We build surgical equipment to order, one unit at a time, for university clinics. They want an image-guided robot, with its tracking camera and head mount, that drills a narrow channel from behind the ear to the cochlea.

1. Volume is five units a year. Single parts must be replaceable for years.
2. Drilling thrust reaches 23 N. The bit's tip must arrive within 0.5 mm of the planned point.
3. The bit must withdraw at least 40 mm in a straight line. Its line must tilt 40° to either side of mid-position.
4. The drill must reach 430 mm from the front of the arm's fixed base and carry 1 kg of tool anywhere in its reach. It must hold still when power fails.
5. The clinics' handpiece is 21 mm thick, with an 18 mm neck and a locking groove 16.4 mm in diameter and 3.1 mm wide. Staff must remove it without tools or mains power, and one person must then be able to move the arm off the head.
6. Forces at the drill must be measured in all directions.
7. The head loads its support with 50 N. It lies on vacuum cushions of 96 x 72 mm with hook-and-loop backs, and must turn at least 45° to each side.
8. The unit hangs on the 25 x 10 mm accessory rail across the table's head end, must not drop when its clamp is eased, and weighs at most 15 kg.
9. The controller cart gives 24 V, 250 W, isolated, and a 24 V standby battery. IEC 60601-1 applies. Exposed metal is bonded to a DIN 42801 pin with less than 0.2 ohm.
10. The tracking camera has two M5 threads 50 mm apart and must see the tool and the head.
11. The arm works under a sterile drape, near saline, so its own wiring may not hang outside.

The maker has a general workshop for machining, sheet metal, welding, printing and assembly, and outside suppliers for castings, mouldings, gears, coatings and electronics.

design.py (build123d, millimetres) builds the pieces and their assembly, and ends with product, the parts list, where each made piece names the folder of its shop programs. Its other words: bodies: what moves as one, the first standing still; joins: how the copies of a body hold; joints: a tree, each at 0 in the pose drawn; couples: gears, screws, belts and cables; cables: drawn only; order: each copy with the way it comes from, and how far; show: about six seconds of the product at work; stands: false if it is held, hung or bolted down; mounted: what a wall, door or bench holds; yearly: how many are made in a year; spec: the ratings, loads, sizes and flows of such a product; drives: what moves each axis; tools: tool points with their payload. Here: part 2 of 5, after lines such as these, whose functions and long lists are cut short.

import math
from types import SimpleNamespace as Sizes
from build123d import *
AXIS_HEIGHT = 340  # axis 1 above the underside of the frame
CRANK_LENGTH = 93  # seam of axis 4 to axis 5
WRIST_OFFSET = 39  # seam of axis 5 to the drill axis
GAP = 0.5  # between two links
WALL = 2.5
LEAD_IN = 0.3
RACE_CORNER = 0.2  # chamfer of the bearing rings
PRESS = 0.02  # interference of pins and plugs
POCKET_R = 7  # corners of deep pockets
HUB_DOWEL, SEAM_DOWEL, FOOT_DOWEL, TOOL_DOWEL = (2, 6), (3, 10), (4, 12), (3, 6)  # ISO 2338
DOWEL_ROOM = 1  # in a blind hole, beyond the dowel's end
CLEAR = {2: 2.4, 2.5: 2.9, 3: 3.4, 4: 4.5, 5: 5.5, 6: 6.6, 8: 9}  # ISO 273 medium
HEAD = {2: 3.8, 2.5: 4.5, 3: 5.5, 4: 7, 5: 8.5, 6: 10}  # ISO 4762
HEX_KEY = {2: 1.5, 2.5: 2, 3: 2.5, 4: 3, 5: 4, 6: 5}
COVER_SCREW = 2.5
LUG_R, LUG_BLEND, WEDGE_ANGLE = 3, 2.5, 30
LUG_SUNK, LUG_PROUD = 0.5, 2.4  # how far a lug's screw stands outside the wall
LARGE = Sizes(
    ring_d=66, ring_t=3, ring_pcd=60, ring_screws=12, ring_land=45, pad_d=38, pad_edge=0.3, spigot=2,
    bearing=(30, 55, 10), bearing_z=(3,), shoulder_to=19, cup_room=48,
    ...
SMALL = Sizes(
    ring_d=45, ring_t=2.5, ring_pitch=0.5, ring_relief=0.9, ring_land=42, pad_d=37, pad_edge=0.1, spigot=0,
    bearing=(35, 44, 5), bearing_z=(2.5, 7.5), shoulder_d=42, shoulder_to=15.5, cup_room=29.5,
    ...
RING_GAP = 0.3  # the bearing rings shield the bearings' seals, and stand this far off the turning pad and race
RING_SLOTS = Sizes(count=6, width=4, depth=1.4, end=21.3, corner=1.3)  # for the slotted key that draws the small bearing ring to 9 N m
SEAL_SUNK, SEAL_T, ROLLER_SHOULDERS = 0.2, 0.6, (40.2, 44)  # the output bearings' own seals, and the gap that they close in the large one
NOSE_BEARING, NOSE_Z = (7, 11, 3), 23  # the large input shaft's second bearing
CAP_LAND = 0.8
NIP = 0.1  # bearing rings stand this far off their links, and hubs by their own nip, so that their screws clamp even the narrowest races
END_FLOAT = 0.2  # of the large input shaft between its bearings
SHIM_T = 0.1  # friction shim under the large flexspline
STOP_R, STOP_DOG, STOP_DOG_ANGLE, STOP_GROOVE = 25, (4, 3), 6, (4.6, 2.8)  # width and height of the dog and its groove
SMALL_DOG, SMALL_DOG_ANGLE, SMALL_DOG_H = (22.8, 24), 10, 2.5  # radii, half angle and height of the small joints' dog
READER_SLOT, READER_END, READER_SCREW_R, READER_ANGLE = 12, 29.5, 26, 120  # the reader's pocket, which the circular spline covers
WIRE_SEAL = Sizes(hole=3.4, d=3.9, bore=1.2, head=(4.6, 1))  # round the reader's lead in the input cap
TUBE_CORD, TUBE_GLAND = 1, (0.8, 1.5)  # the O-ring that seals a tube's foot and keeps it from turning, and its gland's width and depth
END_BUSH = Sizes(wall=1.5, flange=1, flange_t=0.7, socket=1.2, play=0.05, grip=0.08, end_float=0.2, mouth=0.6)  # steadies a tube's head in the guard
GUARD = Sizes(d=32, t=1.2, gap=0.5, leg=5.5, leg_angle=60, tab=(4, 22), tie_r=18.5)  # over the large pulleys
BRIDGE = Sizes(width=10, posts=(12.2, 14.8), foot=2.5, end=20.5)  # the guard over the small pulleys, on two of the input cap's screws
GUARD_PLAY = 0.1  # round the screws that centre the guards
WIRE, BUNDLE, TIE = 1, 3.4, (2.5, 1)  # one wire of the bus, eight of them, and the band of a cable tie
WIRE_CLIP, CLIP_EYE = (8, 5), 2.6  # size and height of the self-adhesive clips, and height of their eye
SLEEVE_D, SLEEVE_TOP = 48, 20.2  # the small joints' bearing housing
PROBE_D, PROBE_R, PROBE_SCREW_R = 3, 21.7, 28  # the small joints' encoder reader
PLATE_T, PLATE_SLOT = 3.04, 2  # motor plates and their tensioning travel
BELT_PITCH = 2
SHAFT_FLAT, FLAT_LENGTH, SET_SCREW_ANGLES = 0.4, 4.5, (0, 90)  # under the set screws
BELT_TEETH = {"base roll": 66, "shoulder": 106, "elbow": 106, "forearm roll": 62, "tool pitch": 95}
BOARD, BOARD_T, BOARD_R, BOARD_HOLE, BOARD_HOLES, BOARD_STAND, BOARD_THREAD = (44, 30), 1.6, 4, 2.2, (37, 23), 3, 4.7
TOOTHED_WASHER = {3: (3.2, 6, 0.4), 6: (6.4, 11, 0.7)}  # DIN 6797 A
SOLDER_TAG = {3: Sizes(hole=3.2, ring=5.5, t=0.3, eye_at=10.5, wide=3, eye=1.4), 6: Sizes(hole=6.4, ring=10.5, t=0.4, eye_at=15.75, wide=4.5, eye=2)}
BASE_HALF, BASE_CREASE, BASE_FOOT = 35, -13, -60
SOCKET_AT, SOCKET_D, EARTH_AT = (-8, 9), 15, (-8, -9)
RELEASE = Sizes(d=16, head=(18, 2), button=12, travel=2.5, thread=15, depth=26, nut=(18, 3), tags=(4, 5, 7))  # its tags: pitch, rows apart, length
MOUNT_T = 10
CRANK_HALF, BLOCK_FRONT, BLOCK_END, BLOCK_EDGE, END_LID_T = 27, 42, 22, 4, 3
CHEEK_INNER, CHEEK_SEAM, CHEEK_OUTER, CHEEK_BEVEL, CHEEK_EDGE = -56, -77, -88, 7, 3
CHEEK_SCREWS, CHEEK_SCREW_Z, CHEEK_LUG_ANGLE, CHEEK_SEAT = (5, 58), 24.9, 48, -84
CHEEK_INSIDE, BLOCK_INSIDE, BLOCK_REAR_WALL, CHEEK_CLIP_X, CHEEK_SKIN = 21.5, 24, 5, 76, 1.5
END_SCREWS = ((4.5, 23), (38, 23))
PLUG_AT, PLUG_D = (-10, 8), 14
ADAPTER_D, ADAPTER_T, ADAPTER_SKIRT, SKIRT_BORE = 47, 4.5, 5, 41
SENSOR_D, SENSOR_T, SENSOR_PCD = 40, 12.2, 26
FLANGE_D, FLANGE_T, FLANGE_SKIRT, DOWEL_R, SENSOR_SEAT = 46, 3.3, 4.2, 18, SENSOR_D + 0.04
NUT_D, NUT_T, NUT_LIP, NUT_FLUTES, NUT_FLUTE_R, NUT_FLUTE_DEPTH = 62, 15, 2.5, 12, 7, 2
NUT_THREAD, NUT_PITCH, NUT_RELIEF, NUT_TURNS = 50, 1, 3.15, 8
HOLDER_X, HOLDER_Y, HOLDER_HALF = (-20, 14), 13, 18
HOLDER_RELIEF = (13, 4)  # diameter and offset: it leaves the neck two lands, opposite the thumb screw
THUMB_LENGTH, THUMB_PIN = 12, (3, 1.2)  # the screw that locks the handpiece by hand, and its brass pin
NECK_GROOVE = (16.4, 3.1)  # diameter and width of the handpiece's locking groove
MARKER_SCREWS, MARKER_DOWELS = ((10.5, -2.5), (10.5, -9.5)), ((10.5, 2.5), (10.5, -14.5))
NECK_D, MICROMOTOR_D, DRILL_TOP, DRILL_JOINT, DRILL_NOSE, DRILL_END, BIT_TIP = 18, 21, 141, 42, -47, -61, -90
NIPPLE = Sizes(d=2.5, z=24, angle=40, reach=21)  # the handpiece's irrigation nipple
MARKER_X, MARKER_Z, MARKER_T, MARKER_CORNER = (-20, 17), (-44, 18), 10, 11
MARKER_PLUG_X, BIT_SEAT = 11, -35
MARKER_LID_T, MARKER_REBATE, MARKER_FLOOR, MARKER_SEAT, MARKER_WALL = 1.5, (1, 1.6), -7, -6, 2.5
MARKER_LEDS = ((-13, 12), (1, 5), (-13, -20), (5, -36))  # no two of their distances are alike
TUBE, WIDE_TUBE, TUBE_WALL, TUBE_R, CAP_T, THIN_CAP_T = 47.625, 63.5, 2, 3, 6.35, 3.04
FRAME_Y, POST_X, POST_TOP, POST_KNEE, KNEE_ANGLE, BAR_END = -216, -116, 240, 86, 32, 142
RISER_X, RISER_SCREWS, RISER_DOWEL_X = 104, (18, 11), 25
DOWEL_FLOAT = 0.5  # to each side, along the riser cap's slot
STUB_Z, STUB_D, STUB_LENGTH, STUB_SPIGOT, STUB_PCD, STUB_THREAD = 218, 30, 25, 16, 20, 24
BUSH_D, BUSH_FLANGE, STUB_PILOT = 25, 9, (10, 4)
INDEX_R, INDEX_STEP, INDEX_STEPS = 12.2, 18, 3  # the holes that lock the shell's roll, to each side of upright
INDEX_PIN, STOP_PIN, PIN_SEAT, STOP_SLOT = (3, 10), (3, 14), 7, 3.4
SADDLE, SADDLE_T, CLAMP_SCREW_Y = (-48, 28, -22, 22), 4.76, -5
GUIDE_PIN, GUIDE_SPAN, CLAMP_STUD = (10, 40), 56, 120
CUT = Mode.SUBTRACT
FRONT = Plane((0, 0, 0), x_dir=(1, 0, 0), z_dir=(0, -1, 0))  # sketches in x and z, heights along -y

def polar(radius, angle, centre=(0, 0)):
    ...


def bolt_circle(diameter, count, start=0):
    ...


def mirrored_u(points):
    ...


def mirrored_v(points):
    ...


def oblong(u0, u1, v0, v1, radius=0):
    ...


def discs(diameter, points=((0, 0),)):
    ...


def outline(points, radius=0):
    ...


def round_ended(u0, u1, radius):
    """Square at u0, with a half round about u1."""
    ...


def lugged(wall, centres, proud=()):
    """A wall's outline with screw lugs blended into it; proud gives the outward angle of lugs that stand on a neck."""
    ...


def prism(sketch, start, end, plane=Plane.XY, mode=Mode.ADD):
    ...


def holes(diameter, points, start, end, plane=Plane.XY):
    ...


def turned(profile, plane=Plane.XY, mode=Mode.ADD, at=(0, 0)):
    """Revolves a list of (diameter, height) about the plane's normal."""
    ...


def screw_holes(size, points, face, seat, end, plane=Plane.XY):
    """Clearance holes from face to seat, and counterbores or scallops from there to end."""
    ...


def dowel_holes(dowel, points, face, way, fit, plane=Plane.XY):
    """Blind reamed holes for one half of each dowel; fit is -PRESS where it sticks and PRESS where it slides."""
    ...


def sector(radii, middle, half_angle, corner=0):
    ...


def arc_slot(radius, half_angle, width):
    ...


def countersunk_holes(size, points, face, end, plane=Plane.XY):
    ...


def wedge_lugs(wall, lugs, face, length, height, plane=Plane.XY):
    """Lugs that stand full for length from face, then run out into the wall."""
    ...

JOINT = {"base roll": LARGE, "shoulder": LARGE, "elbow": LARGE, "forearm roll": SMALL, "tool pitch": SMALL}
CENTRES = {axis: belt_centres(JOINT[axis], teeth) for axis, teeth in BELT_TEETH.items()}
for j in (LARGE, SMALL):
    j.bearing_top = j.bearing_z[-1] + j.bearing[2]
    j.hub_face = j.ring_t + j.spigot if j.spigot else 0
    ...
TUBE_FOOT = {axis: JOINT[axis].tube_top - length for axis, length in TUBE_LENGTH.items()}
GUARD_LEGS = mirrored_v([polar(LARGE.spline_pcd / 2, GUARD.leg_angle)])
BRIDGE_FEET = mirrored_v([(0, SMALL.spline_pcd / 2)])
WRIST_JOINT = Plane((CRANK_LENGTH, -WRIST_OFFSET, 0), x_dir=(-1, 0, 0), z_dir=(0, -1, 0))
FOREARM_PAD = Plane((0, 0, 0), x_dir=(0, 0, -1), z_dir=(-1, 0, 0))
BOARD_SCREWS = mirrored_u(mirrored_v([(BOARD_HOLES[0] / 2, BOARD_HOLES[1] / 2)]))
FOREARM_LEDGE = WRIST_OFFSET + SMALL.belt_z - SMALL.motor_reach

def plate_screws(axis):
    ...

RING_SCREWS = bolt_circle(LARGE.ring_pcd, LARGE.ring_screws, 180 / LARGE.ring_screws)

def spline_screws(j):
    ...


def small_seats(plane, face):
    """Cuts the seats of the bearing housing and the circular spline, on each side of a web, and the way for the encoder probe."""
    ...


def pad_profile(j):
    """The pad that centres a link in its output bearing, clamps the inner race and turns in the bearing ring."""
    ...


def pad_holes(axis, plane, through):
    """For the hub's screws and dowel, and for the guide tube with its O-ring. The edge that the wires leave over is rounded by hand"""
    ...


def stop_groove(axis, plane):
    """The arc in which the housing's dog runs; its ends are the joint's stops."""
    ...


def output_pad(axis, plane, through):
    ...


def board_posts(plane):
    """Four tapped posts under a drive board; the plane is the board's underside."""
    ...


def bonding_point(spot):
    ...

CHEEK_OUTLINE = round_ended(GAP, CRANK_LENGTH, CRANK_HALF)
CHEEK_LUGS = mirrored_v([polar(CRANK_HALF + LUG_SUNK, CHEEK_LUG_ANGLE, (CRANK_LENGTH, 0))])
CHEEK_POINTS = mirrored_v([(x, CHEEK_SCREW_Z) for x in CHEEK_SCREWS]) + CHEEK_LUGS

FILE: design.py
BLOCK_MIDDLE = (BLOCK_REAR_WALL + BLOCK_FRONT - 3) / 2
CHEEK_CLIP_Y = CHEEK_SEAM + WIRE_CLIP[0] / 2
FOREARM_BOARD = Plane((BLOCK_MIDDLE, BLOCK_END - BOARD_STAND, 0), x_dir=(0, 0, 1), z_dir=(0, -1, 0))


def block_outline():
    with BuildSketch() as sketch:
        add(oblong(GAP, BLOCK_FRONT, -CRANK_HALF, CRANK_HALF))
        fillet(sketch.vertices().group_by(Axis.X)[-1], BLOCK_EDGE)
    return sketch.sketch


def cheek_room(half):
    with BuildSketch() as room:
        add(round_ended(BLOCK_REAR_WALL, CRANK_LENGTH, half))
        fillet(room.vertices().group_by(Axis.X)[0], POCKET_R)
    return room.sketch


def make_forearm():
    floor, ledge = WRIST_OFFSET + SMALL.cap_top, FOREARM_LEDGE
    with BuildPart() as forearm:
        prism(block_outline(), -BLOCK_END, -CHEEK_INNER, FRONT)
        prism(CHEEK_OUTLINE, -CHEEK_INNER, -CHEEK_SEAM, FRONT)
        wedge_lugs(CHEEK_OUTLINE, lugged(CHEEK_OUTLINE, CHEEK_LUGS), -CHEEK_SEAM, -7.5, LUG_SUNK + LUG_R + 0.1, FRONT)
        prism(cheek_room(CHEEK_INSIDE), floor, -CHEEK_SEAM, FRONT, CUT)
        prism(oblong(BLOCK_REAR_WALL, CRANK_LENGTH - PROBE_SCREW_R - 4, -CHEEK_INSIDE, CHEEK_INSIDE, POCKET_R), ledge, floor, FRONT, CUT)
        prism(oblong(BLOCK_REAR_WALL, BLOCK_FRONT - 3, -11.5, 11.5, POCKET_R), ledge - 8, ledge, FRONT, CUT)  # window for the motor
        prism(oblong(BLOCK_REAR_WALL, BLOCK_FRONT - 3, -BLOCK_INSIDE, BLOCK_INSIDE, POCKET_R + 1.5), -BLOCK_END, ledge - 8, FRONT, CUT)
        prism(oblong(BLOCK_FRONT + 1, CRANK_LENGTH - PROBE_SCREW_R - 4, -CHEEK_INSIDE, CHEEK_INSIDE, POCKET_R), WALL - CHEEK_INNER, ledge, FRONT, CUT)
        small_seats(WRIST_JOINT, -CHEEK_INNER - WRIST_OFFSET)
        output_pad("forearm roll", FOREARM_PAD, -BLOCK_REAR_WALL)
        holes(SMALL.plate_screw, plate_screws("tool pitch"), ledge - 8 - WRIST_OFFSET, ledge - WRIST_OFFSET, WRIST_JOINT)
        holes(COVER_SCREW, CHEEK_POINTS, -CHEEK_SEAM - 7, -CHEEK_SEAM, FRONT)
        holes(2, mirrored_v(END_SCREWS), -BLOCK_END, 7 - BLOCK_END, FRONT)
        holes(PLUG_D, [PLUG_AT], BLOCK_FRONT - 3, BLOCK_FRONT, Plane.YZ)
        bonding_point("forearm")
    return forearm.part


def make_side_cover():
    with BuildPart() as cover:
        prism(CHEEK_OUTLINE, -CHEEK_SEAM, -CHEEK_OUTER, FRONT)
        fillet([e for e in cover.edges().group_by(Axis.Y)[0] if e.center().X > 1], CHEEK_EDGE)
        split(bisect_by=Plane((GAP + CHEEK_BEVEL, CHEEK_OUTER, 0), z_dir=(-1, -1, 0)), keep=Keep.BOTTOM)
        prism(lugged(CHEEK_OUTLINE, CHEEK_LUGS), -CHEEK_SEAM, -CHEEK_SEAT, FRONT)
        with BuildSketch() as room:
            add(round_ended(CHEEK_BEVEL + 2, CRANK_LENGTH, CHEEK_INSIDE - 0.5))
            fillet(room.vertices().group_by(Axis.X)[0], POCKET_R)
        prism(room.sketch, -CHEEK_SEAM, -CHEEK_OUTER - CHEEK_SKIN, FRONT, CUT)
        screw_holes(COVER_SCREW, CHEEK_POINTS, -CHEEK_SEAM, -CHEEK_SEAT, -CHEEK_OUTER, FRONT)
    return cover.part


def make_end_lid():
    with BuildPart() as lid:
        prism(block_outline(), -BLOCK_END - END_LID_T, -BLOCK_END, FRONT)
        board_posts(FOREARM_BOARD)
        countersunk_holes(2, mirrored_v(END_SCREWS), -BLOCK_END - END_LID_T, -BLOCK_END, FRONT)
    return lid.part


# ---------------------------------------------------------------- Joint pieces, in two sizes

def output_hub(j):
    journal, code, c = j.bearing[0], j.code_ring[0] - 0.05, LEAD_IN
    face, boss = j.hub_face + j.nip, j.cup_z - SHIM_T * (j is LARGE)
    end = journal if j.spigot else journal - 0.06  # the small hub slides into the next link
    pilot = [] if j.spigot else [(end, j.ring_t - c), (journal, j.ring_t)]
    outside = [(end - 2 * c, face), (end, face + c), *pilot, (journal, j.bearing_top), (j.hub_shoulder, j.bearing_top),
               (j.hub_shoulder, j.code_z[0]), (code, j.code_z[0]), (code, j.hub_top - c), (code - 2 * c, j.hub_top)]
    floor = j.cup_z - 1
    well = [(j.cup_room, j.hub_top), (j.cup_room, floor)] if j.hub_top > floor else []  # the small hub reaches round the cup
    with BuildPart() as hub:
        turned([(j.tube_seat, face), *outside, *well, (j.boss_d, floor), (j.boss_d, boss), (j.boss_bore, boss),
                (j.boss_bore, j.cup_z + 1.2 - c), (j.boss_bore - 2 * c, j.cup_z + 1.2), (j.tube_seat, j.cup_z + 1.2)])
        holes(j.boss_screw, bolt_circle(j.boss_pcd, 6), face, boss)
        holes(CLEAR[j.hub_screw], bolt_circle(j.hub_pcd, 6, 30), face, j.hub_seat)
        holes(j.hub_counterbore, bolt_circle(j.hub_pcd, 6, 30), j.hub_seat, boss)  # for ISO 4762 heads
        dowel_holes(HUB_DOWEL, [(j.dowel_r, 0)], face, 1, -PRESS)
    return hub.part


def ring_shield(j):
    bore, back = j.pad_d + 2 * RING_GAP, j.ring_t - RING_GAP
    return [(j.ring_land, j.ring_t), (j.ring_land - 2 * RING_GAP, back), (bore, back)]


def make_large_bearing_ring():
    """Clamps the outer race, shields its seal, and carries the dog that ends the joint's travel."""
    j, c, land, bore = LARGE, LEAD_IN, LARGE.bearing[1] - 0.6, LARGE.pad_d + 2 * RING_GAP
    with BuildPart() as ring:
        turned([(bore, c), (bore + 2 * c, 0), (j.ring_d - 2 * c, 0), (j.ring_d, c), (j.ring_d, j.ring_t - NIP), (land + 6 * NIP, j.ring_t - NIP), (land, j.ring_t), *ring_shield(j)])
        prism(arc_slot(STOP_R, STOP_DOG_ANGLE, STOP_DOG[0]), -STOP_DOG[1], 0)
        countersunk_holes(2, RING_SCREWS, 0, j.ring_t)
    return ring.part


def make_small_bearing_housing():
    """Holds the pair of bearings, and carries the dog that ends the joint's travel."""
    j, c, seat, relief = SMALL, LEAD_IN, SMALL.bearing[1], SMALL.ring_t + SMALL.ring_relief
    with BuildPart() as housing:
        turned([(j.ring_d, 0), (SLEEVE_D, 0), (SLEEVE_D, SLEEVE_TOP - c), (SLEEVE_D - 2 * c, SLEEVE_TOP), (j.cup_room, SLEEVE_TOP), (j.cup_room, j.shoulder_to),
                (j.shoulder_d, j.shoulder_to), (j.shoulder_d, j.bearing_top), (seat, j.bearing_top), (seat, relief), (j.ring_d + 0.2, relief), (j.ring_d + 0.2, j.ring_t), (j.ring_d, j.ring_t)])
        prism(sector(SMALL_DOG, 90, SMALL_DOG_ANGLE), -SMALL_DOG_H, 0)
        holes(j.spline_screw, spline_screws(j), j.shoulder_to, SLEEVE_TOP)
        holes(PROBE_D + 0.1, [(PROBE_R, 0)], j.code_z[0], SLEEVE_TOP)
    return housing.part


def make_small_bearing_ring():
    """Screws into the bearing housing, preloads the pair and shields its seal."""
    j, slots = SMALL, RING_SLOTS
    with BuildPart() as ring:
        turned([(j.pad_d + 2 * RING_GAP, 0), (j.ring_d, 0), (j.ring_d, j.ring_t - j.ring_pitch / 2), (j.ring_d - j.ring_pitch, j.ring_t), *ring_shield(j)])
        with BuildSketch():
            with PolarLocations(slots.end - slots.width / 2, slots.count):
                RectangleRounded(slots.width, slots.width, slots.corner)
        extrude(amount=slots.depth, mode=CUT)
    return ring.part


def cup_clamp(j):
    top, pilot, c = j.boss_top + j.clamp_t, j.boss_top - 1, LEAD_IN
    _, seat, width = NOSE_BEARING
    nose = [(seat + 2.2, top), (seat + 2.2, NOSE_Z + width), (seat + 2 * c, NOSE_Z + width), (seat, NOSE_Z + width - c), (seat, NOSE_Z), (seat - 1.4, NOSE_Z), (seat - 1.4, top - 0.5), (j.shaft_bore, top - 0.5)]
    with BuildPart() as clamp:
        turned([(j.shaft_bore, pilot), (j.boss_bore - 2 * c, pilot), (j.boss_bore, pilot + c), (j.boss_bore, j.boss_top), (j.boss_d - 0.5, j.boss_top), (j.boss_d - 0.5, top),
                *(nose if j is LARGE else [(j.shaft_bore, top)])])
        holes(CLEAR[j.boss_screw], bolt_circle(j.boss_pcd, 6), j.boss_top, top)
    return clamp.part


def input_bearing_heights(j):
    return [j.cap_under] if j is LARGE else [j.cap_under, j.cap_under + j.input_bearing[2] + CAP_LAND]


def input_cap(j):
    _, seat, width = j.input_bearing
    land, c = j.cap_under + width, LEAD_IN
    top = land + CAP_LAND + width * (j is SMALL)
    upper = [(seat + 2 * c, top), (seat, top - c), (seat, land + CAP_LAND), (seat - 1, land + CAP_LAND)] if j is SMALL else [(seat - 1, top)]
    with BuildPart() as cap:
        turned([(j.pitch_d + 1.5, j.cap_under), (j.pitch_d + 1.5, j.spline_top), (j.spline_d - 0.02 - 2 * c, j.spline_top), (j.spline_d - 0.02, j.spline_top + c),
                (j.spline_d - 0.02, j.cap_top), (seat + 4, j.cap_top), (seat + 4, top), *upper, (seat - 1, land), (seat, land), (seat, j.cap_under + c), (seat + 2 * c, j.cap_under)])
        holes(CLEAR[j.spline_screw], spline_screws(j), j.spline_top, j.cap_top)
        if j is LARGE:  # over spare holes of the circular spline
            holes(WIRE_SEAL.hole, [polar(j.spline_pcd / 2, READER_ANGLE)], j.spline_top, j.cap_top)
            holes(2, GUARD_LEGS, j.spline_top, j.cap_top)
    return cap.part


def input_shaft(j):
    d, c = j.shaft_d, 0.2
    if j is LARGE:
        nose, _, width = NOSE_BEARING
        start = [(j.shaft_bore, NOSE_Z), (nose - 2 * c, NOSE_Z), (nose, NOSE_Z + c), (nose, NOSE_Z + width + END_FLOAT), (d, NOSE_Z + width + END_FLOAT)]
    else:
        foot = j.generator_top - j.spline_w - j.generator_p
        start = [(j.shaft_bore, foot), (d - 2 * c, foot), (d, foot + c)]
    with BuildPart() as shaft:
        turned([*start, (d, j.generator_top), (j.collar_d, j.generator_top), (j.collar_d, j.cap_under), (d, j.cap_under),
                (d, j.pulley_top - c), (d - 2 * c, j.pulley_top), (j.shaft_bore, j.pulley_top)])
        for angle in SET_SCREW_ANGLES:
            for z in (generator_screw_z(j), j.belt_z):
                prism(Rot(0, 0, angle) * oblong(d / 2 - SHAFT_FLAT, d, -d / 2, d / 2), z - FLAT_LENGTH / 2, z + FLAT_LENGTH / 2, mode=CUT)
    return shaft.part


def make_cable_guard():
    """Roofs the pulley and holds the guide tube's end bush. The bus runs over it, and is tied to one of its tabs."""
    (x, y), (width, reach) = GUARD_LEGS[0], GUARD.tab
    with BuildPart() as guard:
        with BuildSketch(Plane.XY.offset(LARGE.guard_under)):
            Circle(GUARD.d / 2)
            with Locations((x, 0)):
                SlotCenterToCenter(2 * y, GUARD.leg, rotation=90)
            Rectangle(width, 2 * reach)
            with Locations(*mirrored_v([(0, reach - 1)])):  # keep the tie on
                Rectangle(width + 2 * TIE[1], 2)
            Circle(LARGE.bush_d / 2, mode=CUT)
        extrude(amount=GUARD.t)
        prism(discs(GUARD.leg, GUARD_LEGS), LARGE.cap_top, LARGE.guard_under)
        holes(2 + GUARD_PLAY, GUARD_LEGS, LARGE.cap_top, LARGE.guard_top)
    return guard.part


def make_small_cable_guard():
    """Bridges the pulley and holds the guide tube's end bush. The bus runs along it."""
    j, (inner, outer), half = SMALL, BRIDGE.posts, BRIDGE.width / 2
    with BuildPart() as guard:
        with BuildSketch(Plane.XY.offset(j.cap_top)):
            SlotOverall(2 * BRIDGE.end, BRIDGE.width, rotation=90)
        extrude(amount=BRIDGE.foot)
        prism(oblong(-half, half, -outer, outer), j.cap_top, j.guard_top)
        prism(oblong(-half, half, -inner, inner), j.cap_top, j.guard_under, mode=CUT)
        holes(j.bush_d, [(0, 0)], j.guard_under, j.guard_top)
        holes(j.spline_screw + GUARD_PLAY, BRIDGE_FEET, j.cap_top, j.guard_top)
    return guard.part


def end_bush(j):
    """Pressed into the guard from below. It slips over the tube's end, and leads the wires out through a bell mouth."""
    b, top = END_BUSH, j.guard_top
    socket, d, flange, floor = j.tube[0] + b.play, j.bush_d + b.grip, j.bush_d + 2 * b.flange, j.bush_z + b.socket
    with BuildPart() as bush:
        turned([(socket + 2 * LEAD_IN, j.bush_z), (flange, j.bush_z), (flange, j.guard_under), (d, j.guard_under), (d, top - 0.2), (d - 0.4, top),
                (j.tube_exit + 2 * b.mouth, top), (j.tube_exit, top - b.mouth), (j.tube_exit, floor), (socket, floor), (socket, j.bush_z + LEAD_IN)])
    return bush.part


def motor_plate(j):
    with BuildPart() as plate:
        with BuildSketch():
            RectangleRounded(*j.plate, 5)
            Circle((j.motor_pilot + 0.3) / 2, mode=CUT)
            with Locations(*motor_screws(j)):
                Circle(CLEAR[j.motor_screw] / 2, mode=CUT)
            with Locations(*mirrored_v([(0, j.plate_span / 2)])):
                SlotCenterToCenter(2 * PLATE_SLOT, j.plate_slot, mode=CUT)
        extrude(amount=PLATE_T)
    return plate.part


def motor_screws(j):
    return bolt_circle(j.motor_pcd, 3)


def make_large_output_hub():
    return output_hub(LARGE)


def make_small_output_hub():
    return output_hub(SMALL)


def make_large_cup_clamp():
    return cup_clamp(LARGE)


def make_small_cup_clamp():
    return cup_clamp(SMALL)


def make_large_input_cap():
    return input_cap(LARGE)


def make_small_input_cap():
    return input_cap(SMALL)


def make_large_input_shaft():
    return input_shaft(LARGE)


def make_small_input_shaft():
    return input_shaft(SMALL)


def make_large_end_bush():
    return end_bush(LARGE)


def make_small_end_bush():
    return end_bush(SMALL)


def make_large_motor_plate():
    return motor_plate(LARGE)


def make_small_motor_plate():
    return motor_plate(SMALL)


def make_drive_board():
    with BuildPart() as board:
        with BuildSketch():
            RectangleRounded(*BOARD, BOARD_R)
            with Locations(*BOARD_SCREWS):
                Circle(BOARD_HOLE / 2, mode=CUT)
        extrude(amount=BOARD_T)
    return board.part


# ---------------------------------------------------------------- Bought drive parts

def make_ring(bore, outside, start, end):
    with BuildPart() as ring:
        turned([(bore, start), (outside, start), (outside, end), (bore, end)])
    return ring.part


def make_guide_tube(axis):
    j = JOINT[axis]
    return make_ring(j.tube[1], j.tube[0], TUBE_FOOT[axis], j.tube_top)


def make_o_ring(j):
    with BuildPart() as ring:
        Torus((j.tube[0] + TUBE_CORD) / 2, TUBE_CORD / 2)
    return ring.part


def make_wire_seal():
    s, low, top = WIRE_SEAL, LARGE.spline_top, LARGE.cap_top
    with BuildPart() as seal:
        turned([(s.bore, low), (s.hole - 0.4, low), (s.d, low + 0.5), (s.d, top), (s.head[0], top), (s.head[0], top + s.head[1]), (s.bore, top + s.head[1])])
    return seal.part


def make_cable_tie():
    """Drawn tight round the guard's tab and the bus, which run along y."""
    (width, t), half = TIE, GUARD.tab[0] / 2
    with BuildPart() as tie:
        prism(oblong(-half - t, half + t, LARGE.guard_under - t, LARGE.guard_top + BUNDLE + t, t), -width / 2, width / 2, FRONT)
        prism(oblong(half, half + 4, LARGE.guard_top + 0.2, LARGE.guard_top + 4), -2, 2, FRONT)  # head
        prism(oblong(-half, half, LARGE.guard_under, LARGE.guard_top + BUNDLE), -2, 2, FRONT, CUT)
    return tie.part


def make_wire_clip():
    """Stands on z = 0; the bus runs through it along x."""
    half, height = WIRE_CLIP[0] / 2, WIRE_CLIP[1]
    with BuildPart() as clip:
        prism(oblong(-half, half, -half, half, 1), 0, 1)
        prism(oblong(-BUNDLE / 2 - 1, BUNDLE / 2 + 1, 0, height, 1), -half + 1, half - 1, Plane.YZ)
        holes(BUNDLE + 0.1, [(0, CLIP_EYE)], -half, half, Plane.YZ)
    return clip.part


def race_seat(d, width, way):
    corner = d + way * 2 * RACE_CORNER
    return [(corner, 0), (d, RACE_CORNER), (d, width - RACE_CORNER), (corner, width)]


def ball_shoulders(size):
    bore, outside, _ = size
    return (3 * bore + outside) / 4, (bore + 3 * outside) / 4


def make_ball_race(size, outer):
    bore, outside, width = size
    pitch, ball, c = (bore + outside) / 2, (outside - bore) / 4, width / 2
    with BuildPart() as ring:
        if outer:
            turned([(pitch + ball, 0), *race_seat(outside, width, -1), (pitch + ball, width), (pitch + ball, c + ball / 3), (pitch + 1.4 * ball, c), (pitch + ball, c - ball / 3)])
        else:
            turned([*race_seat(bore, width, 1)[::-1], (pitch - ball, 0), (pitch - ball, c - ball / 3), (pitch + ball - 0.04, c - ball / 3), (pitch + 1.4 * ball - 0.04, c),
                    (pitch + ball - 0.04, c + ball / 3), (pitch - ball, c + ball / 3), (pitch - ball, width)])
    return ring.part


def make_roller_race(outer):
    (bore, outside, width), pitch, h = LARGE.bearing, sum(ROLLER_SHOULDERS) / 2, 2.7
    c, (land, mouth) = width / 2, ROLLER_SHOULDERS
    with BuildPart() as ring:
        if outer:
            turned([(mouth, 0), *race_seat(outside, width, -1), (mouth, width), (mouth, c + h - (mouth - pitch - 0.5) / 2), (pitch + 0.5 + 2 * h, c), (mouth, c - h + (mouth - pitch - 0.5) / 2)])
        else:
            turned([*race_seat(bore, width, 1)[::-1], (land, 0), (land, c - h), (pitch, c - h), (pitch + 2 * h, c), (pitch, c + h), (land, c + h), (land, width)])
    return ring.part

def make_bearing_seal(shoulders):
    """Sits in the outer ring, and its lip runs on the inner ring; z = 0 is the bearing's face."""
    (inner, outer), low, top = shoulders, SEAL_SUNK, SEAL_SUNK + SEAL_T
    with BuildPart() as seal:
        turned([(outer, low), (outer, top), ((inner + outer) / 2, top), (inner - 0.2, low + 0.2), (inner - 0.2, low)])
    return seal.part


def make_circular_spline(j):
    with BuildPart() as ring:
        turned([(1.002 * j.pitch_d, j.spline_z), (j.spline_d, j.spline_z), (j.spline_d, j.spline_top), (1.002 * j.pitch_d, j.spline_top)])
        holes(j.spline_hole, bolt_circle(j.spline_pcd, j.spline_holes, 30), j.spline_z, j.spline_top)
    return ring.part


def make_flexspline(j):
    d, t, low = 0.993 * j.pitch_d, j.cup_wall, j.cup_z
    with BuildPart() as cup:
        turned([(j.boss_bore, low), (j.boss_d, low), (j.boss_d, low + t / 2), (d - 8 * t, low + t / 2), (d - t, low + 4 * t), (d - t, j.spline_z - t), (d, j.spline_z),
                (d, j.spline_top), (d - 3 * t, j.spline_top), (d - 3 * t, low + 4.5 * t), (d - 9 * t, low + 1.5 * t), (j.boss_d, low + 1.5 * t), (j.boss_d, j.boss_top), (j.boss_bore, j.boss_top)])
        holes(j.boss_hole, bolt_circle(j.boss_pcd, 6), low, j.boss_top)
    return cup.part


def make_friction_shim():
    j = LARGE
    with BuildPart() as shim:
        add(make_ring(j.boss_bore + 0.1, j.boss_d, j.cup_z - SHIM_T, j.cup_z))
        holes(j.boss_hole, bolt_circle(j.boss_pcd, 6), j.cup_z - SHIM_T, j.cup_z)
    return shim.part


def radial(height, angle=0):
    """A plane whose normal points out from the z axis."""
    return Plane((0, 0, height), x_dir=(0, 0, 1), z_dir=(*polar(1, angle), 0))


def generator_screw_z(j):
    return j.generator_top - j.spline_w - j.generator_p / 2


def make_wave_generator(j):
    """Mounted with its hub inside the cup."""
    top, d = j.generator_top, j.pitch_d
    foot = top - j.spline_w - j.generator_p
    with BuildPart() as plug:
        turned([(j.shaft_d, foot), (j.generator_hub, foot), (j.generator_hub, j.spline_z + 0.3), (0.95 * d, j.spline_z + 0.3), (0.95 * d, top),
                (0.88 * d, top), (0.88 * d, top - 1), (0.76 * d, top - 1), (0.76 * d, top), (j.shaft_d, top)])
        for angle in SET_SCREW_ANGLES:
            holes(j.set_screw, [(0, 0)], 0, j.generator_hub / 2, radial(generator_screw_z(j), angle))
    return plug.part


def toothed_wheel(teeth):
    radius = teeth * BELT_PITCH / (2 * math.pi) - 0.254
    with BuildSketch() as wheel:
        Circle(radius)
        with PolarLocations(radius, teeth):
            Polygon((0.3, 0.68), (-0.45, 0.58), (-0.78, 0.3), (-0.78, -0.3), (-0.45, -0.58), (0.3, -0.68), align=None, mode=CUT)
    return wheel.sketch


def make_pulley(j, teeth, bore, hub, screw_z, angles=(0,)):
    """A flanged pulley; z = 0 is the middle of its belt."""
    half, flange = j.pulley_face / 2, teeth * BELT_PITCH / math.pi + 2.2
    with BuildPart() as pulley:
        prism(toothed_wheel(teeth), -half, half)
        for side in (1, -1):
            prism(discs(flange), side * half, side * (half + j.flange_t))
        if hub[1]:
            prism(discs(hub[0]), -half - j.flange_t - hub[1], -half - j.flange_t)
        holes(bore, [(0, 0)], -20, 20)
        for angle in angles:
            holes(j.set_screw, [(0, 0)], 0, flange, radial(screw_z, angle))
    return pulley.part


def hub_screw_z(j):
    return -j.pulley_face / 2 - j.flange_t - j.pulley_hub[1] / 2


def belt_point(axis, s, h):
    """The point s along the belt, clockwise from the top of the large pulley, and h outside the pitch line."""
    distance = CENTRES[axis]
    r1, r2 = (n * BELT_PITCH / (2 * math.pi) for n in JOINT[axis].teeth)
    a = math.asin((r1 - r2) / distance)
    run, wrap = distance * math.cos(a), r2 * (math.pi - 2 * a)
    if s < run:
        return (r1 + h) * math.sin(a) + s * math.cos(a), (r1 + h) * math.cos(a) - s * math.sin(a)
    if s < run + wrap:
        return polar(r2 + h, math.degrees(math.pi / 2 - a - (s - run) / r2), (distance, 0))
    s -= run + wrap
    if s < run:
        return distance + (r2 + h) * math.sin(a) - s * math.cos(a), -(r2 + h) * math.cos(a) - s * math.sin(a)
    return polar(r1 + h, math.degrees(a - math.pi / 2 - (s - run) / r1))


def pulley_turns(axis):
    """The angles at which the large and the small pulley have a groove under a tooth of the belt."""
    distance, (n1, n2) = CENTRES[axis], JOINT[axis].teeth
    run = math.sqrt(distance ** 2 - ((n1 - n2) * BELT_PITCH / (2 * math.pi)) ** 2)
    x1, y1 = belt_point(axis, (BELT_TEETH[axis] - 2.5) * BELT_PITCH, 0)
    x2, y2 = belt_point(axis, (math.ceil(run / BELT_PITCH) + 1.5) * BELT_PITCH, 0)
    return math.degrees(math.atan2(y1, x1)), math.degrees(math.atan2(y2, x2 - distance))


def make_belt(axis):
    j, distance, back = JOINT[axis], CENTRES[axis], 0.376
    tooth = [(-0.6, -0.254), (-0.3, -0.93), (0.3, -0.93), (0.6, -0.254)]
    r1, r2 = (n * BELT_PITCH / (2 * math.pi) + back for n in j.teeth)
    top1, top2 = belt_point(axis, 0, back), belt_point(axis, math.sqrt(distance ** 2 - (r1 - r2) ** 2), back)
    with BuildPart() as belt:
        with BuildSketch(Plane.XY.offset(-j.belt_w / 2)):
            with BuildLine():
                Line(top1, top2)
                ThreePointArc(top2, (distance + r2, 0), (top2[0], -top2[1]))
                Line((top2[0], -top2[1]), (top1[0], -top1[1]))
                ThreePointArc((top1[0], -top1[1]), (-r1, 0), top1)
            make_face()
            Polygon(*[belt_point(axis, (k + 0.5) * BELT_PITCH + u, h) for k in range(BELT_TEETH[axis]) for u, h in tooth][::-1], align=None, mode=CUT)
        extrude(amount=j.belt_w)
    return belt.part


def make_motor_stator(j):
    """z = 0 is the mounting face."""
    s, bore = j.motor_shaft, 0.45 * j.motor_d
    with BuildPart() as case:
        turned([(s + 0.1, 1.5), (j.motor_pilot, 1.5), (j.motor_pilot, 0), (j.motor_d - 1, 0), (j.motor_d, -0.5), (j.motor_d, -j.motor_l),
                (s + 0.1, -j.motor_l), (s + 0.1, 4 - j.motor_l), (bore, 4 - j.motor_l), (bore, -6), (s + 0.1, -6)])
        holes(j.motor_screw, motor_screws(j), -4.5, 0)
    return case.part


def make_motor_rotor(j):
    s, magnets, disc_z = j.motor_shaft, 0.45 * j.motor_d - 0.6, -j.motor_l - 3
    tail, tip = -j.motor_l - j.brake[1] - 4, j.motor_reach + j.pulley_face / 2
    with BuildPart() as rotor:
        turned([(0, tail), (s, tail), (s, disc_z - 2), (j.brake[0] - 6, disc_z - 2), (j.brake[0] - 6, disc_z), (s, disc_z), (s, 4.1 - j.motor_l),
                (magnets, 4.1 - j.motor_l), (magnets, -6.1), (s, -6.1), (s, tip - 0.3), (s - 0.6, tip), (0, tip)])
        prism(oblong(s / 2 - SHAFT_FLAT, s, -s, s), 2.5, tip, mode=CUT)
    return rotor.part


def make_brake(j):
    (d, length), top, s = j.brake, -j.motor_l, j.motor_shaft + 0.4
    with BuildPart() as brake:
        turned([(s, top), (d, top), (d, top - length), (s, top - length), (s, top - 5.2), (d - 5, top - 5.2), (d - 5, top - 2.8), (s, top - 2.8)])
    return brake.part


def make_motor_encoder(j):
    (d, length), top = j.encoder, -j.motor_l - j.brake[1]
    with BuildPart() as encoder:
        turned([(j.motor_shaft + 1, top), (d, top), (d, top - length + 1), (d - 2, top - length), (0, top - length), (0, top - 5), (j.motor_shaft + 1, top - 5)])
    return encoder.part


def make_large_reader():
    floor, nose, half = LARGE.shoulder_to, LARGE.code_ring[1] / 2 + 0.3, 4
    with BuildPart() as reader:
        prism(oblong(nose, READER_END - 1, -half, half, 1), floor, floor + 4)
        prism(oblong(nose, nose + 1.2, -half, half), LARGE.code_z[0], floor + 1)
        holes(CLEAR[2], [(READER_SCREW_R, 0)], floor, floor + 4)
    return reader.part


def make_small_reader():
    with BuildPart() as reader:
        prism(discs(PROBE_D, [(PROBE_R, 0)]), SMALL.code_z[0] + 0.2, SMALL.cap_top)
        prism(oblong(PROBE_R - PROBE_D / 2, PROBE_SCREW_R + 2.5, -2.5, 2.5, 2), SMALL.cap_top, SMALL.cap_top + 2)
        holes(CLEAR[2], [(PROBE_SCREW_R, 0)], SMALL.cap_top, SMALL.cap_top + 2)
    return reader.part


def header_width(series, poles):
    return (poles - 1) * series.pitch + series.ends


def plug_outline(series, poles, tight=0):
    half, deep = header_width(series, poles) / 2 - 0.8 + tight, series.depth / 2 - 0.8 + tight
    with BuildSketch() as plug:
        add(oblong(-half, half, -deep, deep))
        add(oblong(-1, 1, -series.depth / 2, 0))  # key
    return plug.sketch


def make_header(series, poles):
    with BuildPart() as header:
        Box(header_width(series, poles), series.depth, series.height, align=(Align.CENTER, Align.CENTER, Align.MIN))
        prism(plug_outline(series, poles), 1.5, series.height, mode=CUT)
    return header.part


def make_header_plug(series, poles):
    with BuildPart() as plug:
        prism(plug_outline(series, poles, PRESS), 1.5, series.mated)
        holes(series.pitch / 2, [((k - (poles - 1) / 2) * series.pitch, 0) for k in range(poles)], series.mated - 1, series.mated)
    return plug.part


def hex_socket(across, top, depth):
    with BuildSketch() as key:
        RegularPolygon(across / 2, 6, major_radius=False)
    prism(key.sketch, top - depth, top, mode=CUT)


def make_cap_screw(d, length):
    with BuildPart() as screw:
        turned([(0, -length), (0.78 * d, -length), (d, 0.11 * d - length), (d, 0), (HEAD[d], 0), (HEAD[d], 0.9 * d), (HEAD[d] - 0.2 * d, d), (0, d)])
        hex_socket(HEX_KEY[d], d, 0.55 * d)
    return screw.part


def make_countersunk_screw(d, length):
    with BuildPart() as screw:
        turned([(0, -length), (0.8 * d, -length), (d, 0.1 * d - length), (d, -0.62 * d), (2.24 * d, 0), (0, 0)])
        hex_socket(0.65 * d, 0, 0.44 * d)
    return screw.part


def make_set_screw(d, length):
    with BuildPart() as screw:
        turned([(0, -length), (0.76 * d, -length), (d, 0.12 * d - length), (d, 0), (0, 0)])
        hex_socket(d / 2, 0, 1.2)
    return screw.part


def make_pin(d, length):
    c = d / 10
    with BuildPart() as pin:
        turned([(0, 0), (d - 2 * c, 0), (d, c), (d, length - c), (d - 2 * c, length), (0, length)])
    return pin.part


def make_thumb_screw():
    """M5 with a DIN 464 head and a brass pin; z = 0 is its shoulder."""
    pin, tip = THUMB_PIN[0], -THUMB_LENGTH - THUMB_PIN[1]
    with BuildPart() as screw:
        turned([(0, tip), (pin - 0.4, tip), (pin, tip + 0.2), (pin, -THUMB_LENGTH), (4, -THUMB_LENGTH), (5, 0.5 - THUMB_LENGTH), (5, 0), (10, 0), (10, 7.5), (19, 7.5), (20, 8), (20, 11), (19, 11.5), (0, 11.5)])
        holes(1, bolt_circle(20.4, 36), 7.5, 11.5)  # knurl
    return screw.part


def make_standoff(d, length, stud=6):
    with BuildPart() as standoff:
        with BuildSketch():
            RegularPolygon(min(2 * d, d + 2.5) / 2, 6, major_radius=False)
        extrude(amount=length)
        prism(discs(d), -stud, 0)
        holes(d, [(0, 0)], max(length - 6, 0.8), length)
    return standoff.part


# ---------------------------------------------------------------- Wrist output and tool

SENSOR_BACK = -ADAPTER_T
SENSOR_FRONT = SENSOR_BACK - SENSOR_T
FLANGE_FRONT = SENSOR_FRONT - FLANGE_T
NUT_SEAT = SENSOR_FRONT + FLANGE_SKIRT
NUT_BACK = NUT_SEAT + NUT_LIP
HOLDER_BACK, HOLDER_BOSS = FLANGE_FRONT + 3, FLANGE_FRONT - 5.5
SENSOR_SCREWS = bolt_circle(SENSOR_PCD, 3, 60)
HOLDER_FRONT = -WRIST_OFFSET - HOLDER_Y
NECK_PLANE = Plane((0, 0, -WRIST_OFFSET), x_dir=(1, 0, 0), z_dir=(0, -1, 0))  # the drill's axis in the holder
MARKER_TAPS, HOLDER_DOWELS = ([(-x, -z) for x, z in points] for points in (MARKER_SCREWS, MARKER_DOWELS))
THUMB_PLANE = Plane((0, 0, -WRIST_OFFSET), x_dir=(0, 1, 0), z_dir=(1, 0, 0))  # the screw points at the neck from the side, behind the marker
THUMB_SEAT = NECK_GROOVE[0] / 2 + THUMB_PIN[1] + THUMB_LENGTH


def make_sensor_adapter():
    skirt, c = SENSOR_BACK - ADAPTER_SKIRT, LEAD_IN
    with BuildPart() as adapter:
        turned([(0, SENSOR_BACK), (SENSOR_SEAT, SENSOR_BACK), (SENSOR_SEAT, skirt + c), (SENSOR_SEAT + 2 * c, skirt), (ADAPTER_D - 3, skirt), (ADAPTER_D - 2, skirt + 0.5), (ADAPTER_D - 2, SENSOR_BACK),
                (ADAPTER_D, SENSOR_BACK), (ADAPTER_D, -GAP - c), (ADAPTER_D - 2 * c, -GAP), *pad_profile(SMALL)])
        pad_holes("tool pitch", Plane.XY, SENSOR_BACK)
        stop_groove("tool pitch", Plane.XY)
        countersunk_holes(2.5, SENSOR_SCREWS, 0, SENSOR_BACK)
    return adapter.part


def make_force_sensor():
    middle = SENSOR_BACK - SENSOR_T / 2
    with BuildPart() as sensor:
        turned([(6, SENSOR_BACK), (SENSOR_D, SENSOR_BACK), (SENSOR_D, middle + 0.3), (SENSOR_D - 2, middle + 0.3), (SENSOR_D - 2, middle - 0.3),
                (SENSOR_D, middle - 0.3), (SENSOR_D, SENSOR_FRONT), (0, SENSOR_FRONT), (0, middle), (6, middle)])
        holes(2.5, SENSOR_SCREWS, SENSOR_BACK - 5, SENSOR_BACK)
        holes(3, SENSOR_SCREWS, SENSOR_FRONT, SENSOR_FRONT + 6)
    return sensor.part


def make_tool_flange():
    d, c = FLANGE_D - 0.03, LEAD_IN
    with BuildPart() as flange:
        turned([(0, SENSOR_FRONT), (SENSOR_SEAT, SENSOR_FRONT), (SENSOR_SEAT, NUT_SEAT - c), (SENSOR_SEAT + 2 * c, NUT_SEAT), (d, NUT_SEAT), (d, FLANGE_FRONT + c), (d - 2 * c, FLANGE_FRONT), (0, FLANGE_FRONT)])
        countersunk_holes(3, SENSOR_SCREWS, FLANGE_FRONT, SENSOR_FRONT)
        holes(TOOL_DOWEL[0] - PRESS, [(DOWEL_R, 0)], FLANGE_FRONT, SENSOR_FRONT)  # its dowel is shorter than the spigot, which guides first
    return flange.part


def make_coupling_nut():
    front, relief = NUT_BACK - NUT_T, NUT_SEAT - NUT_RELIEF
    with BuildPart() as nut:
        turned([(SKIRT_BORE, NUT_BACK), (NUT_D - 2, NUT_BACK), (NUT_D, NUT_BACK - 1), (NUT_D, front + 1), (NUT_D - 2, front), (NUT_THREAD + 0.6, front), (NUT_THREAD, front + 0.3),
                (NUT_THREAD, relief), (NUT_THREAD + 0.4, relief), (NUT_THREAD + 0.4, NUT_SEAT), (SKIRT_BORE, NUT_SEAT)])
        holes(2 * NUT_FLUTE_R, bolt_circle(NUT_D + 2 * (NUT_FLUTE_R - NUT_FLUTE_DEPTH), NUT_FLUTES), front, NUT_BACK)
    return nut.part


def make_drill_holder():
    x0, x1 = (-x for x in reversed(HOLDER_X))
    with BuildPart() as holder:
        turned([(0, FLANGE_FRONT), (FLANGE_D, FLANGE_FRONT), (FLANGE_D, HOLDER_BACK - LEAD_IN), (FLANGE_D + 2 * LEAD_IN, HOLDER_BACK), (NUT_THREAD - 1.4, HOLDER_BACK),
                (NUT_THREAD, HOLDER_BACK - 0.7), (NUT_THREAD, HOLDER_BOSS), (0, HOLDER_BOSS)])
        prism(oblong(x0, x1, -HOLDER_HALF, HOLDER_HALF, 3), HOLDER_FRONT, HOLDER_BOSS)
        prism(discs(NUT_THREAD), HOLDER_FRONT, HOLDER_BACK, mode=Mode.INTERSECT)
        holes(NECK_D + 0.02, [(0, 0)], -HOLDER_HALF, HOLDER_HALF, NECK_PLANE)
        holes(HOLDER_RELIEF[0], [(-HOLDER_RELIEF[1], 0)], -HOLDER_HALF, HOLDER_HALF, NECK_PLANE)
        holes(5, [(0, 0)], 0, x1, THUMB_PLANE)
        holes(3, MARKER_TAPS, HOLDER_FRONT, HOLDER_FRONT + 7)
        dowel_holes(TOOL_DOWEL, HOLDER_DOWELS, HOLDER_FRONT, 1, -PRESS)
        dowel_holes(TOOL_DOWEL, [(DOWEL_R, 0)], FLANGE_FRONT, -1, PRESS)
        mouth = TOOL_DOWEL[0] + PRESS
        turned([(0, FLANGE_FRONT), (mouth + 2 * LEAD_IN, FLANGE_FRONT), (mouth, FLANGE_FRONT - LEAD_IN), (0, FLANGE_FRONT - LEAD_IN)], mode=CUT, at=(DOWEL_R, 0))
    return holder.part


def marker_room(margin=0):
    """The room for the diodes' wires: round the screws, with a way to the plug."""
    (x0, x1), (z0, z1), c, w = MARKER_X, MARKER_Z, MARKER_CORNER, MARKER_WALL
    screws_x = MARKER_SCREWS[0][0] - 5.5
    right = [(x1 - c - 1, z0 + w), (x1 - w, z0 + c + 1), (x1 - w, -20), (screws_x, -20), (screws_x, 7), (x1 - w, 7), (x1 - w, 11), (screws_x, 11), (screws_x, z1 - w)]
    left = [(x0 + w, z1 - w), (x0 + w, z0 + c + 1), (x0 + c + 1, z0 + w)]
    with BuildSketch() as room:
        add(outline(right + left, 1.9))
        if margin:
            offset(amount=margin)
    return room.sketch


def make_marker():
    """x and y as the drill's x and z; it lies on the holder and looks toward -z."""
    (x0, x1), (z0, z1), c = MARKER_X, MARKER_Z, MARKER_CORNER
    with BuildPart() as marker:
        prism(outline([(x0, z1), (x0, z0 + c), (x0 + c, z0), (x1 - c, z0), (x1, z0 + c), (x1, z1)], 3), -MARKER_T, 0)
        screw_holes(3, MARKER_SCREWS, 0, MARKER_SEAT, -MARKER_T)
        dowel_holes(TOOL_DOWEL, MARKER_DOWELS, 0, -1, PRESS)
        prism(marker_room(), MARKER_FLOOR, 0, mode=CUT)
        prism(marker_room(MARKER_REBATE[0]), -MARKER_REBATE[1], 0, mode=CUT)
        holes(3.1, MARKER_LEDS, -MARKER_T, MARKER_FLOOR)
        turned([(0, -z1), (6, -z1), (6, 9 - z1), (0, 10.8 - z1)], FRONT, CUT, (MARKER_PLUG_X, MARKER_SEAT))
    return marker.part


def make_marker_lid():  # glued in all round: it insulates the diodes' sleeved leads from the holder and keeps saline out
    with BuildPart() as lid:
        prism(marker_room(MARKER_REBATE[0] - 0.15), 0, MARKER_LID_T)
    return lid.part


def make_diode():
    with BuildPart() as diode:
        turned([(0, 0), (3.8, 0), (3.8, 1), (3, 1), (3, 4), (2.2, 4.9), (0, 5.2)])
        prism(oblong(-1.5, 1.5, -0.25, 0.25), -4, 0)
    return diode.part


def make_marker_plug():
    with BuildPart() as plug:
        turned([(0, -6), (6, -6), (6, 0), (7.5, 0), (7.5, 9), (6.5, 9), (6.5, 11), (7, 11), (7, 17), (5, 22), (0, 22)])
    return plug.part


def make_handpiece():
    """Micromotor and straight handpiece, joined by an ISO 3964 coupling."""
    d, seam, (floor, width) = MICROMOTOR_D, (DRILL_TOP + DRILL_JOINT) / 2, NECK_GROOVE
    motor = [(0, DRILL_TOP), (d - 7, DRILL_TOP), (d - 5, DRILL_TOP - 3), (d - 5.8, DRILL_TOP - 3.3), (d - 4, DRILL_TOP - 3.6), (d - 1, DRILL_TOP - 12), (d, DRILL_TOP - 22),
             (d, seam + 0.3), (d - 0.8, seam), (d, seam - 0.3), (d, DRILL_JOINT + 0.4), (d - 1, DRILL_JOINT)]
    collar = [(d + 1, DRILL_JOINT - 0.5), (d + 1, DRILL_JOINT - 4), (d - 1, DRILL_JOINT - 14), (d - 1, HOLDER_HALF), (NECK_D, HOLDER_HALF)]
    groove = [(NECK_D, width / 2), (floor, width / 2), (floor, -width / 2), (NECK_D, -width / 2)]
    with BuildPart() as drill:
        turned([*motor, *collar, *groove, (NECK_D, -HOLDER_HALF - 4), (NECK_D - 1.5, DRILL_NOSE),
                (6.1, DRILL_NOSE), (6.1, DRILL_JOINT + 10), (14.4, DRILL_JOINT + 10), (14.4, DRILL_TOP - 20), (0, DRILL_TOP - 20)])
        prism(discs(NIPPLE.d), NECK_D / 2, NIPPLE.reach, radial(NIPPLE.z, NIPPLE.angle))
    return drill.part


def make_handpiece_nose():
    with BuildPart() as nose:
        turned([(6.1, DRILL_NOSE), (11, DRILL_NOSE), (11, DRILL_END + 2), (8.5, DRILL_END), (2.8, DRILL_END), (2.8, DRILL_END + 2), (6.1, DRILL_END + 2)])
    return nose.part


def make_spindle():
    with BuildPart() as spindle:
        turned([(0, BIT_SEAT), (2.35, BIT_SEAT), (2.35, DRILL_END + 2.1), (6, DRILL_END + 2.1), (6, DRILL_JOINT + 10.1), (14, DRILL_JOINT + 10.1), (14, DRILL_TOP - 20.1), (0, DRILL_TOP - 20.1)])
    return spindle.part


def make_bit():
    """Stepped 2.5 and 1.8 mm, on an ISO 1797 shank of 2.35 mm."""
    step = BIT_TIP + 12
    with BuildPart() as bit:
        turned([(0, BIT_SEAT), (2.35, BIT_SEAT), (2.35, DRILL_END - 1), (2.5, DRILL_END - 1), (2.5, step + 0.4), (1.8, step), (1.8, BIT_TIP + 0.9), (0, BIT_TIP)])
        holes(0.9, mirrored_u([(0.85, 0)]), BIT_TIP, step - 1)  # flutes
    return bit.part


# ---------------------------------------------------------------- Plugs on the arm

def make_socket():
    """Push-pull panel socket; z = 0 is the outside of the wall."""
    with BuildPart() as socket:
        turned([(0, -12), (SOCKET_D, -12), (SOCKET_D, 0), (SOCKET_D + 3, 0), (SOCKET_D + 3, 1.5), (10, 1.5), (10, -7), (0, -7)])
    return socket.part


def make_socket_nut():
    with BuildPart() as nut:
        with BuildSketch(Plane.XY.offset(-WALL)):
            RegularPolygon(8.5, 6, major_radius=False)
            Circle(SOCKET_D / 2, mode=CUT)
        extrude(amount=-2.5)
    return nut.part


def make_plug():
    ribs = [point for z in range(6, 20, 3) for point in ((15, z), (14, z), (14, z + 1), (15, z + 1))]
    with BuildPart() as plug:
        turned([(0, -7), (10, -7), (10, 1.5), (15, 1.5), *ribs, (15, 25), (13, 25), (13, 28), (14, 28), (14, 38), (12, 40), (0, 40)])
    return plug.part


def make_earth_pin():
    """DIN 42801 equipotential pin on an M6 stud."""
    with BuildPart() as pin:
        turned([(0, -10), (6, -10), (6, 0), (11, 0), (11, 2), (6, 2), (6, 5), (5, 6), (6, 7), (6, 9), (5, 10), (0, 10)])
    return pin.part


def make_toothed_washer(size):
    """Pressed flat."""
    bore, outside, t = TOOTHED_WASHER[size]
    with BuildPart() as washer:
        with BuildSketch():
            Circle(outside / 2)
            Circle(bore / 2, mode=CUT)
            with PolarLocations(outside / 2, 8):
                Rectangle((outside - bore) / 2, outside / 6, mode=CUT)
        extrude(amount=t)
    return washer.part


def make_solder_tag(size):
    s = SOLDER_TAG[size]
    with BuildPart() as tag:
        prism(discs(s.ring), 0, s.t)
        prism(round_ended(0, s.eye_at, s.wide / 2), 0, s.t)
        holes(s.hole, [(0, 0)], 0, s.t)
        holes(s.eye, [(s.eye_at, 0)], 0, s.t)
    return tag.part


def make_release_switch():
    """z = 0 is the outside of the wall."""
    r, (head, rim), (pitch, rows, length) = RELEASE, RELEASE.head, RELEASE.tags
    with BuildPart() as switch:
        turned([(0, -r.depth), (r.d - 1.5, -r.depth), (r.d - 1.5, -r.thread), (r.d, -r.thread), (r.d, 0), (head, 0), (head, rim - 1), (head - 2, rim), (0, rim)])
        holes(r.button + 0.1, [(0, 0)], -2 * r.travel, rim)
        with BuildSketch(Plane.XY.offset(-r.depth)):
            with GridLocations(pitch, rows, 3, 2):
                Rectangle(0.5, 2.8)
        extrude(amount=-length)
    return switch.part


def make_hex_nut(d, across, height):
    with BuildPart() as nut:
        with BuildSketch():
            RegularPolygon(across / 2, 6, major_radius=False)
            Circle(d / 2, mode=CUT)
        extrude(amount=height)
    return nut.part


def make_lock_nut():
    """ISO 7040, M8."""
    with BuildPart() as nut:
        add(make_hex_nut(8, 13, 6.8))
        turned([(8, 6.8), (12.2, 6.8), (12.2, 8.3), (10.4, 9.2), (8, 9.2)])
    return nut.part


def make_blanking_plug():
    with BuildPart() as plug:
        turned([(0, 0), (PLUG_D - 1.6, 0), (PLUG_D - 1.6, -5), (PLUG_D - 0.8, -5), (PLUG_D + 0.7, -3.3), (PLUG_D, -3), (PLUG_D, 0), (PLUG_D + 3, 0), (PLUG_D + 3, 0.8), (PLUG_D + 1, 1.5), (0, 1.5)])
        prism(oblong(-4.5, 4.5, -0.7, 0.7), 0.7, 1.5, mode=CUT)
        for slit in (oblong(-PLUG_D, PLUG_D, -2, 2), oblong(-2, 2, -PLUG_D, PLUG_D)):  # four legs
            prism(slit, -5, 0, mode=CUT)
    return plug.part


def make_cable_clip():
    """Self-adhesive mount, and the tie round the drill cable and the marker lead, which run along x."""
    with BuildPart() as clip:
        prism(oblong(-11, 9, 0, 11, 2), -5, 5, Plane.YZ)
        prism(oblong(-9, 7, 1.5, 9.5, 2), -5, 5, Plane.YZ, CUT)
    return clip.part


# ---------------------------------------------------------------- Frame

KNEE_X = POST_X + (POST_KNEE - TUBE / 2) * math.tan(math.radians(KNEE_ANGLE))
MOUNT_UNDER = AXIS_HEIGHT + BASE_FOOT - MOUNT_T
RISER_POINTS = mirrored_u(mirrored_v([RISER_SCREWS]))
RISER_DOWELS = mirrored_u([(RISER_DOWEL_X, 0)])
CLAMP_X = RISER_X + 10
GUIDE_POINTS = mirrored_v([(0, GUIDE_SPAN / 2)])
KNEE_MITRE, BAR_MITRE = KNEE_ANGLE / 2, (90 - KNEE_ANGLE) / 2
TUBES = {  # width, length on the middle line, mitre at the start and at the end
    "post": (TUBE, POST_TOP - THIN_CAP_T - POST_KNEE, KNEE_MITRE, 0),
    "knee": (TUBE, (POST_KNEE - TUBE / 2) / math.cos(math.radians(KNEE_ANGLE)), BAR_MITRE, -KNEE_MITRE),
    "bar": (TUBE, BAR_END - KNEE_X, 0, -BAR_MITRE),
    "cross": (WIDE_TUBE, -FRAME_Y - TUBE / 2, 0, -45),
    "riser": (WIDE_TUBE, MOUNT_UNDER - CAP_T - TUBE / 2, 45, 0)}


def frame_tube(name):
    """Along z from 0; a mitre moves the cut by its tangent times x."""
    width, length, start, end = TUBES[name]
    with BuildPart() as tube:
        with BuildSketch(Plane.XY.offset(-TUBE)):
            RectangleRounded(TUBE, width, TUBE_R)
            RectangleRounded(TUBE - 2 * TUBE_WALL, width - 2 * TUBE_WALL, TUBE_R - TUBE_WALL, mode=CUT)
        extrude(amount=length + 2 * TUBE)
        for z, mitre, keep in ((0, start, Keep.TOP), (length, end, Keep.BOTTOM)):
            split(bisect_by=Plane((0, 0, z), z_dir=(-math.tan(math.radians(mitre)), 0, 1)), keep=keep)
    return tube.part


def make_post():
    with BuildPart() as post:
        add(frame_tube("post"))
        holes(BUSH_D, [(0, STUB_Z - POST_KNEE)], -TUBE, TUBE, Plane.YZ)
    return post.part


def make_post_bush():
    """Takes the star knob's pull between the post's walls. The holes in its flange lock the shell's roll, and its arc ends it"""
    d, c, face = BUSH_D - 0.04, 0.5, TUBE + BUSH_FLANGE
    with BuildPart() as bush:
        turned([(STUB_SPIGOT, c), (STUB_SPIGOT + 2 * c, 0), (d, 0), (d, TUBE), (STUB_D, TUBE), (STUB_D, face), (STUB_SPIGOT + 2 * c, face), (STUB_SPIGOT, face - c)])
        holes(INDEX_PIN[0] + PRESS, [polar(INDEX_R, k * INDEX_STEP) for k in range(-INDEX_STEPS, INDEX_STEPS + 1)], face - INDEX_PIN[1] + PIN_SEAT - DOWEL_ROOM, face)
        prism(arc_slot(INDEX_R, INDEX_STEPS * INDEX_STEP - 0.5, STOP_SLOT), face - STOP_PIN[1] + PIN_SEAT - 0.5, face, mode=CUT)
    return bush.part


def make_knee():
    return frame_tube("knee")


def make_bar():
    with BuildPart() as bar:
        add(frame_tube("bar"))
        holes(CLEAR[8], [(CLAMP_SCREW_Y, BAR_END - CLAMP_X)], -TUBE, TUBE, Plane.YZ)
    return bar.part


def make_cross_tube():
    return frame_tube("cross")


def make_riser():
    return frame_tube("riser")


def make_tube_cap():
    with BuildPart() as cap:
        prism(oblong(-TUBE / 2, TUBE / 2, -TUBE / 2, TUBE / 2, TUBE_R), 0, THIN_CAP_T)
    return cap.part


def make_riser_cap():
    """A reamed hole locates the mounting plate by one dowel, and a slot in line with it clocks the plate by the other"""
    with BuildPart() as cap:
        prism(oblong(-WIDE_TUBE / 2, WIDE_TUBE / 2, -TUBE / 2, TUBE / 2, TUBE_R), 0, CAP_T)
        holes(FOOT_DOWEL[0] + PRESS, RISER_DOWELS[:1], 0, CAP_T)
        with BuildSketch():
            with Locations(RISER_DOWELS[1]):
                SlotCenterToCenter(2 * DOWEL_FLOAT, FOOT_DOWEL[0] + PRESS)
        extrude(amount=CAP_T, mode=CUT)
        chamfer(cap.faces().sort_by(Axis.Z)[-1].inner_wires().edges(), LEAD_IN)
        holes(5, RISER_POINTS, 0, CAP_T)
    return cap.part


def make_saddle():
    with BuildPart() as saddle:
        prism(oblong(*SADDLE, 2), 0, SADDLE_T)
        holes(CLEAR[8], [(0, CLAMP_SCREW_Y)], 0, SADDLE_T)
    return saddle.part
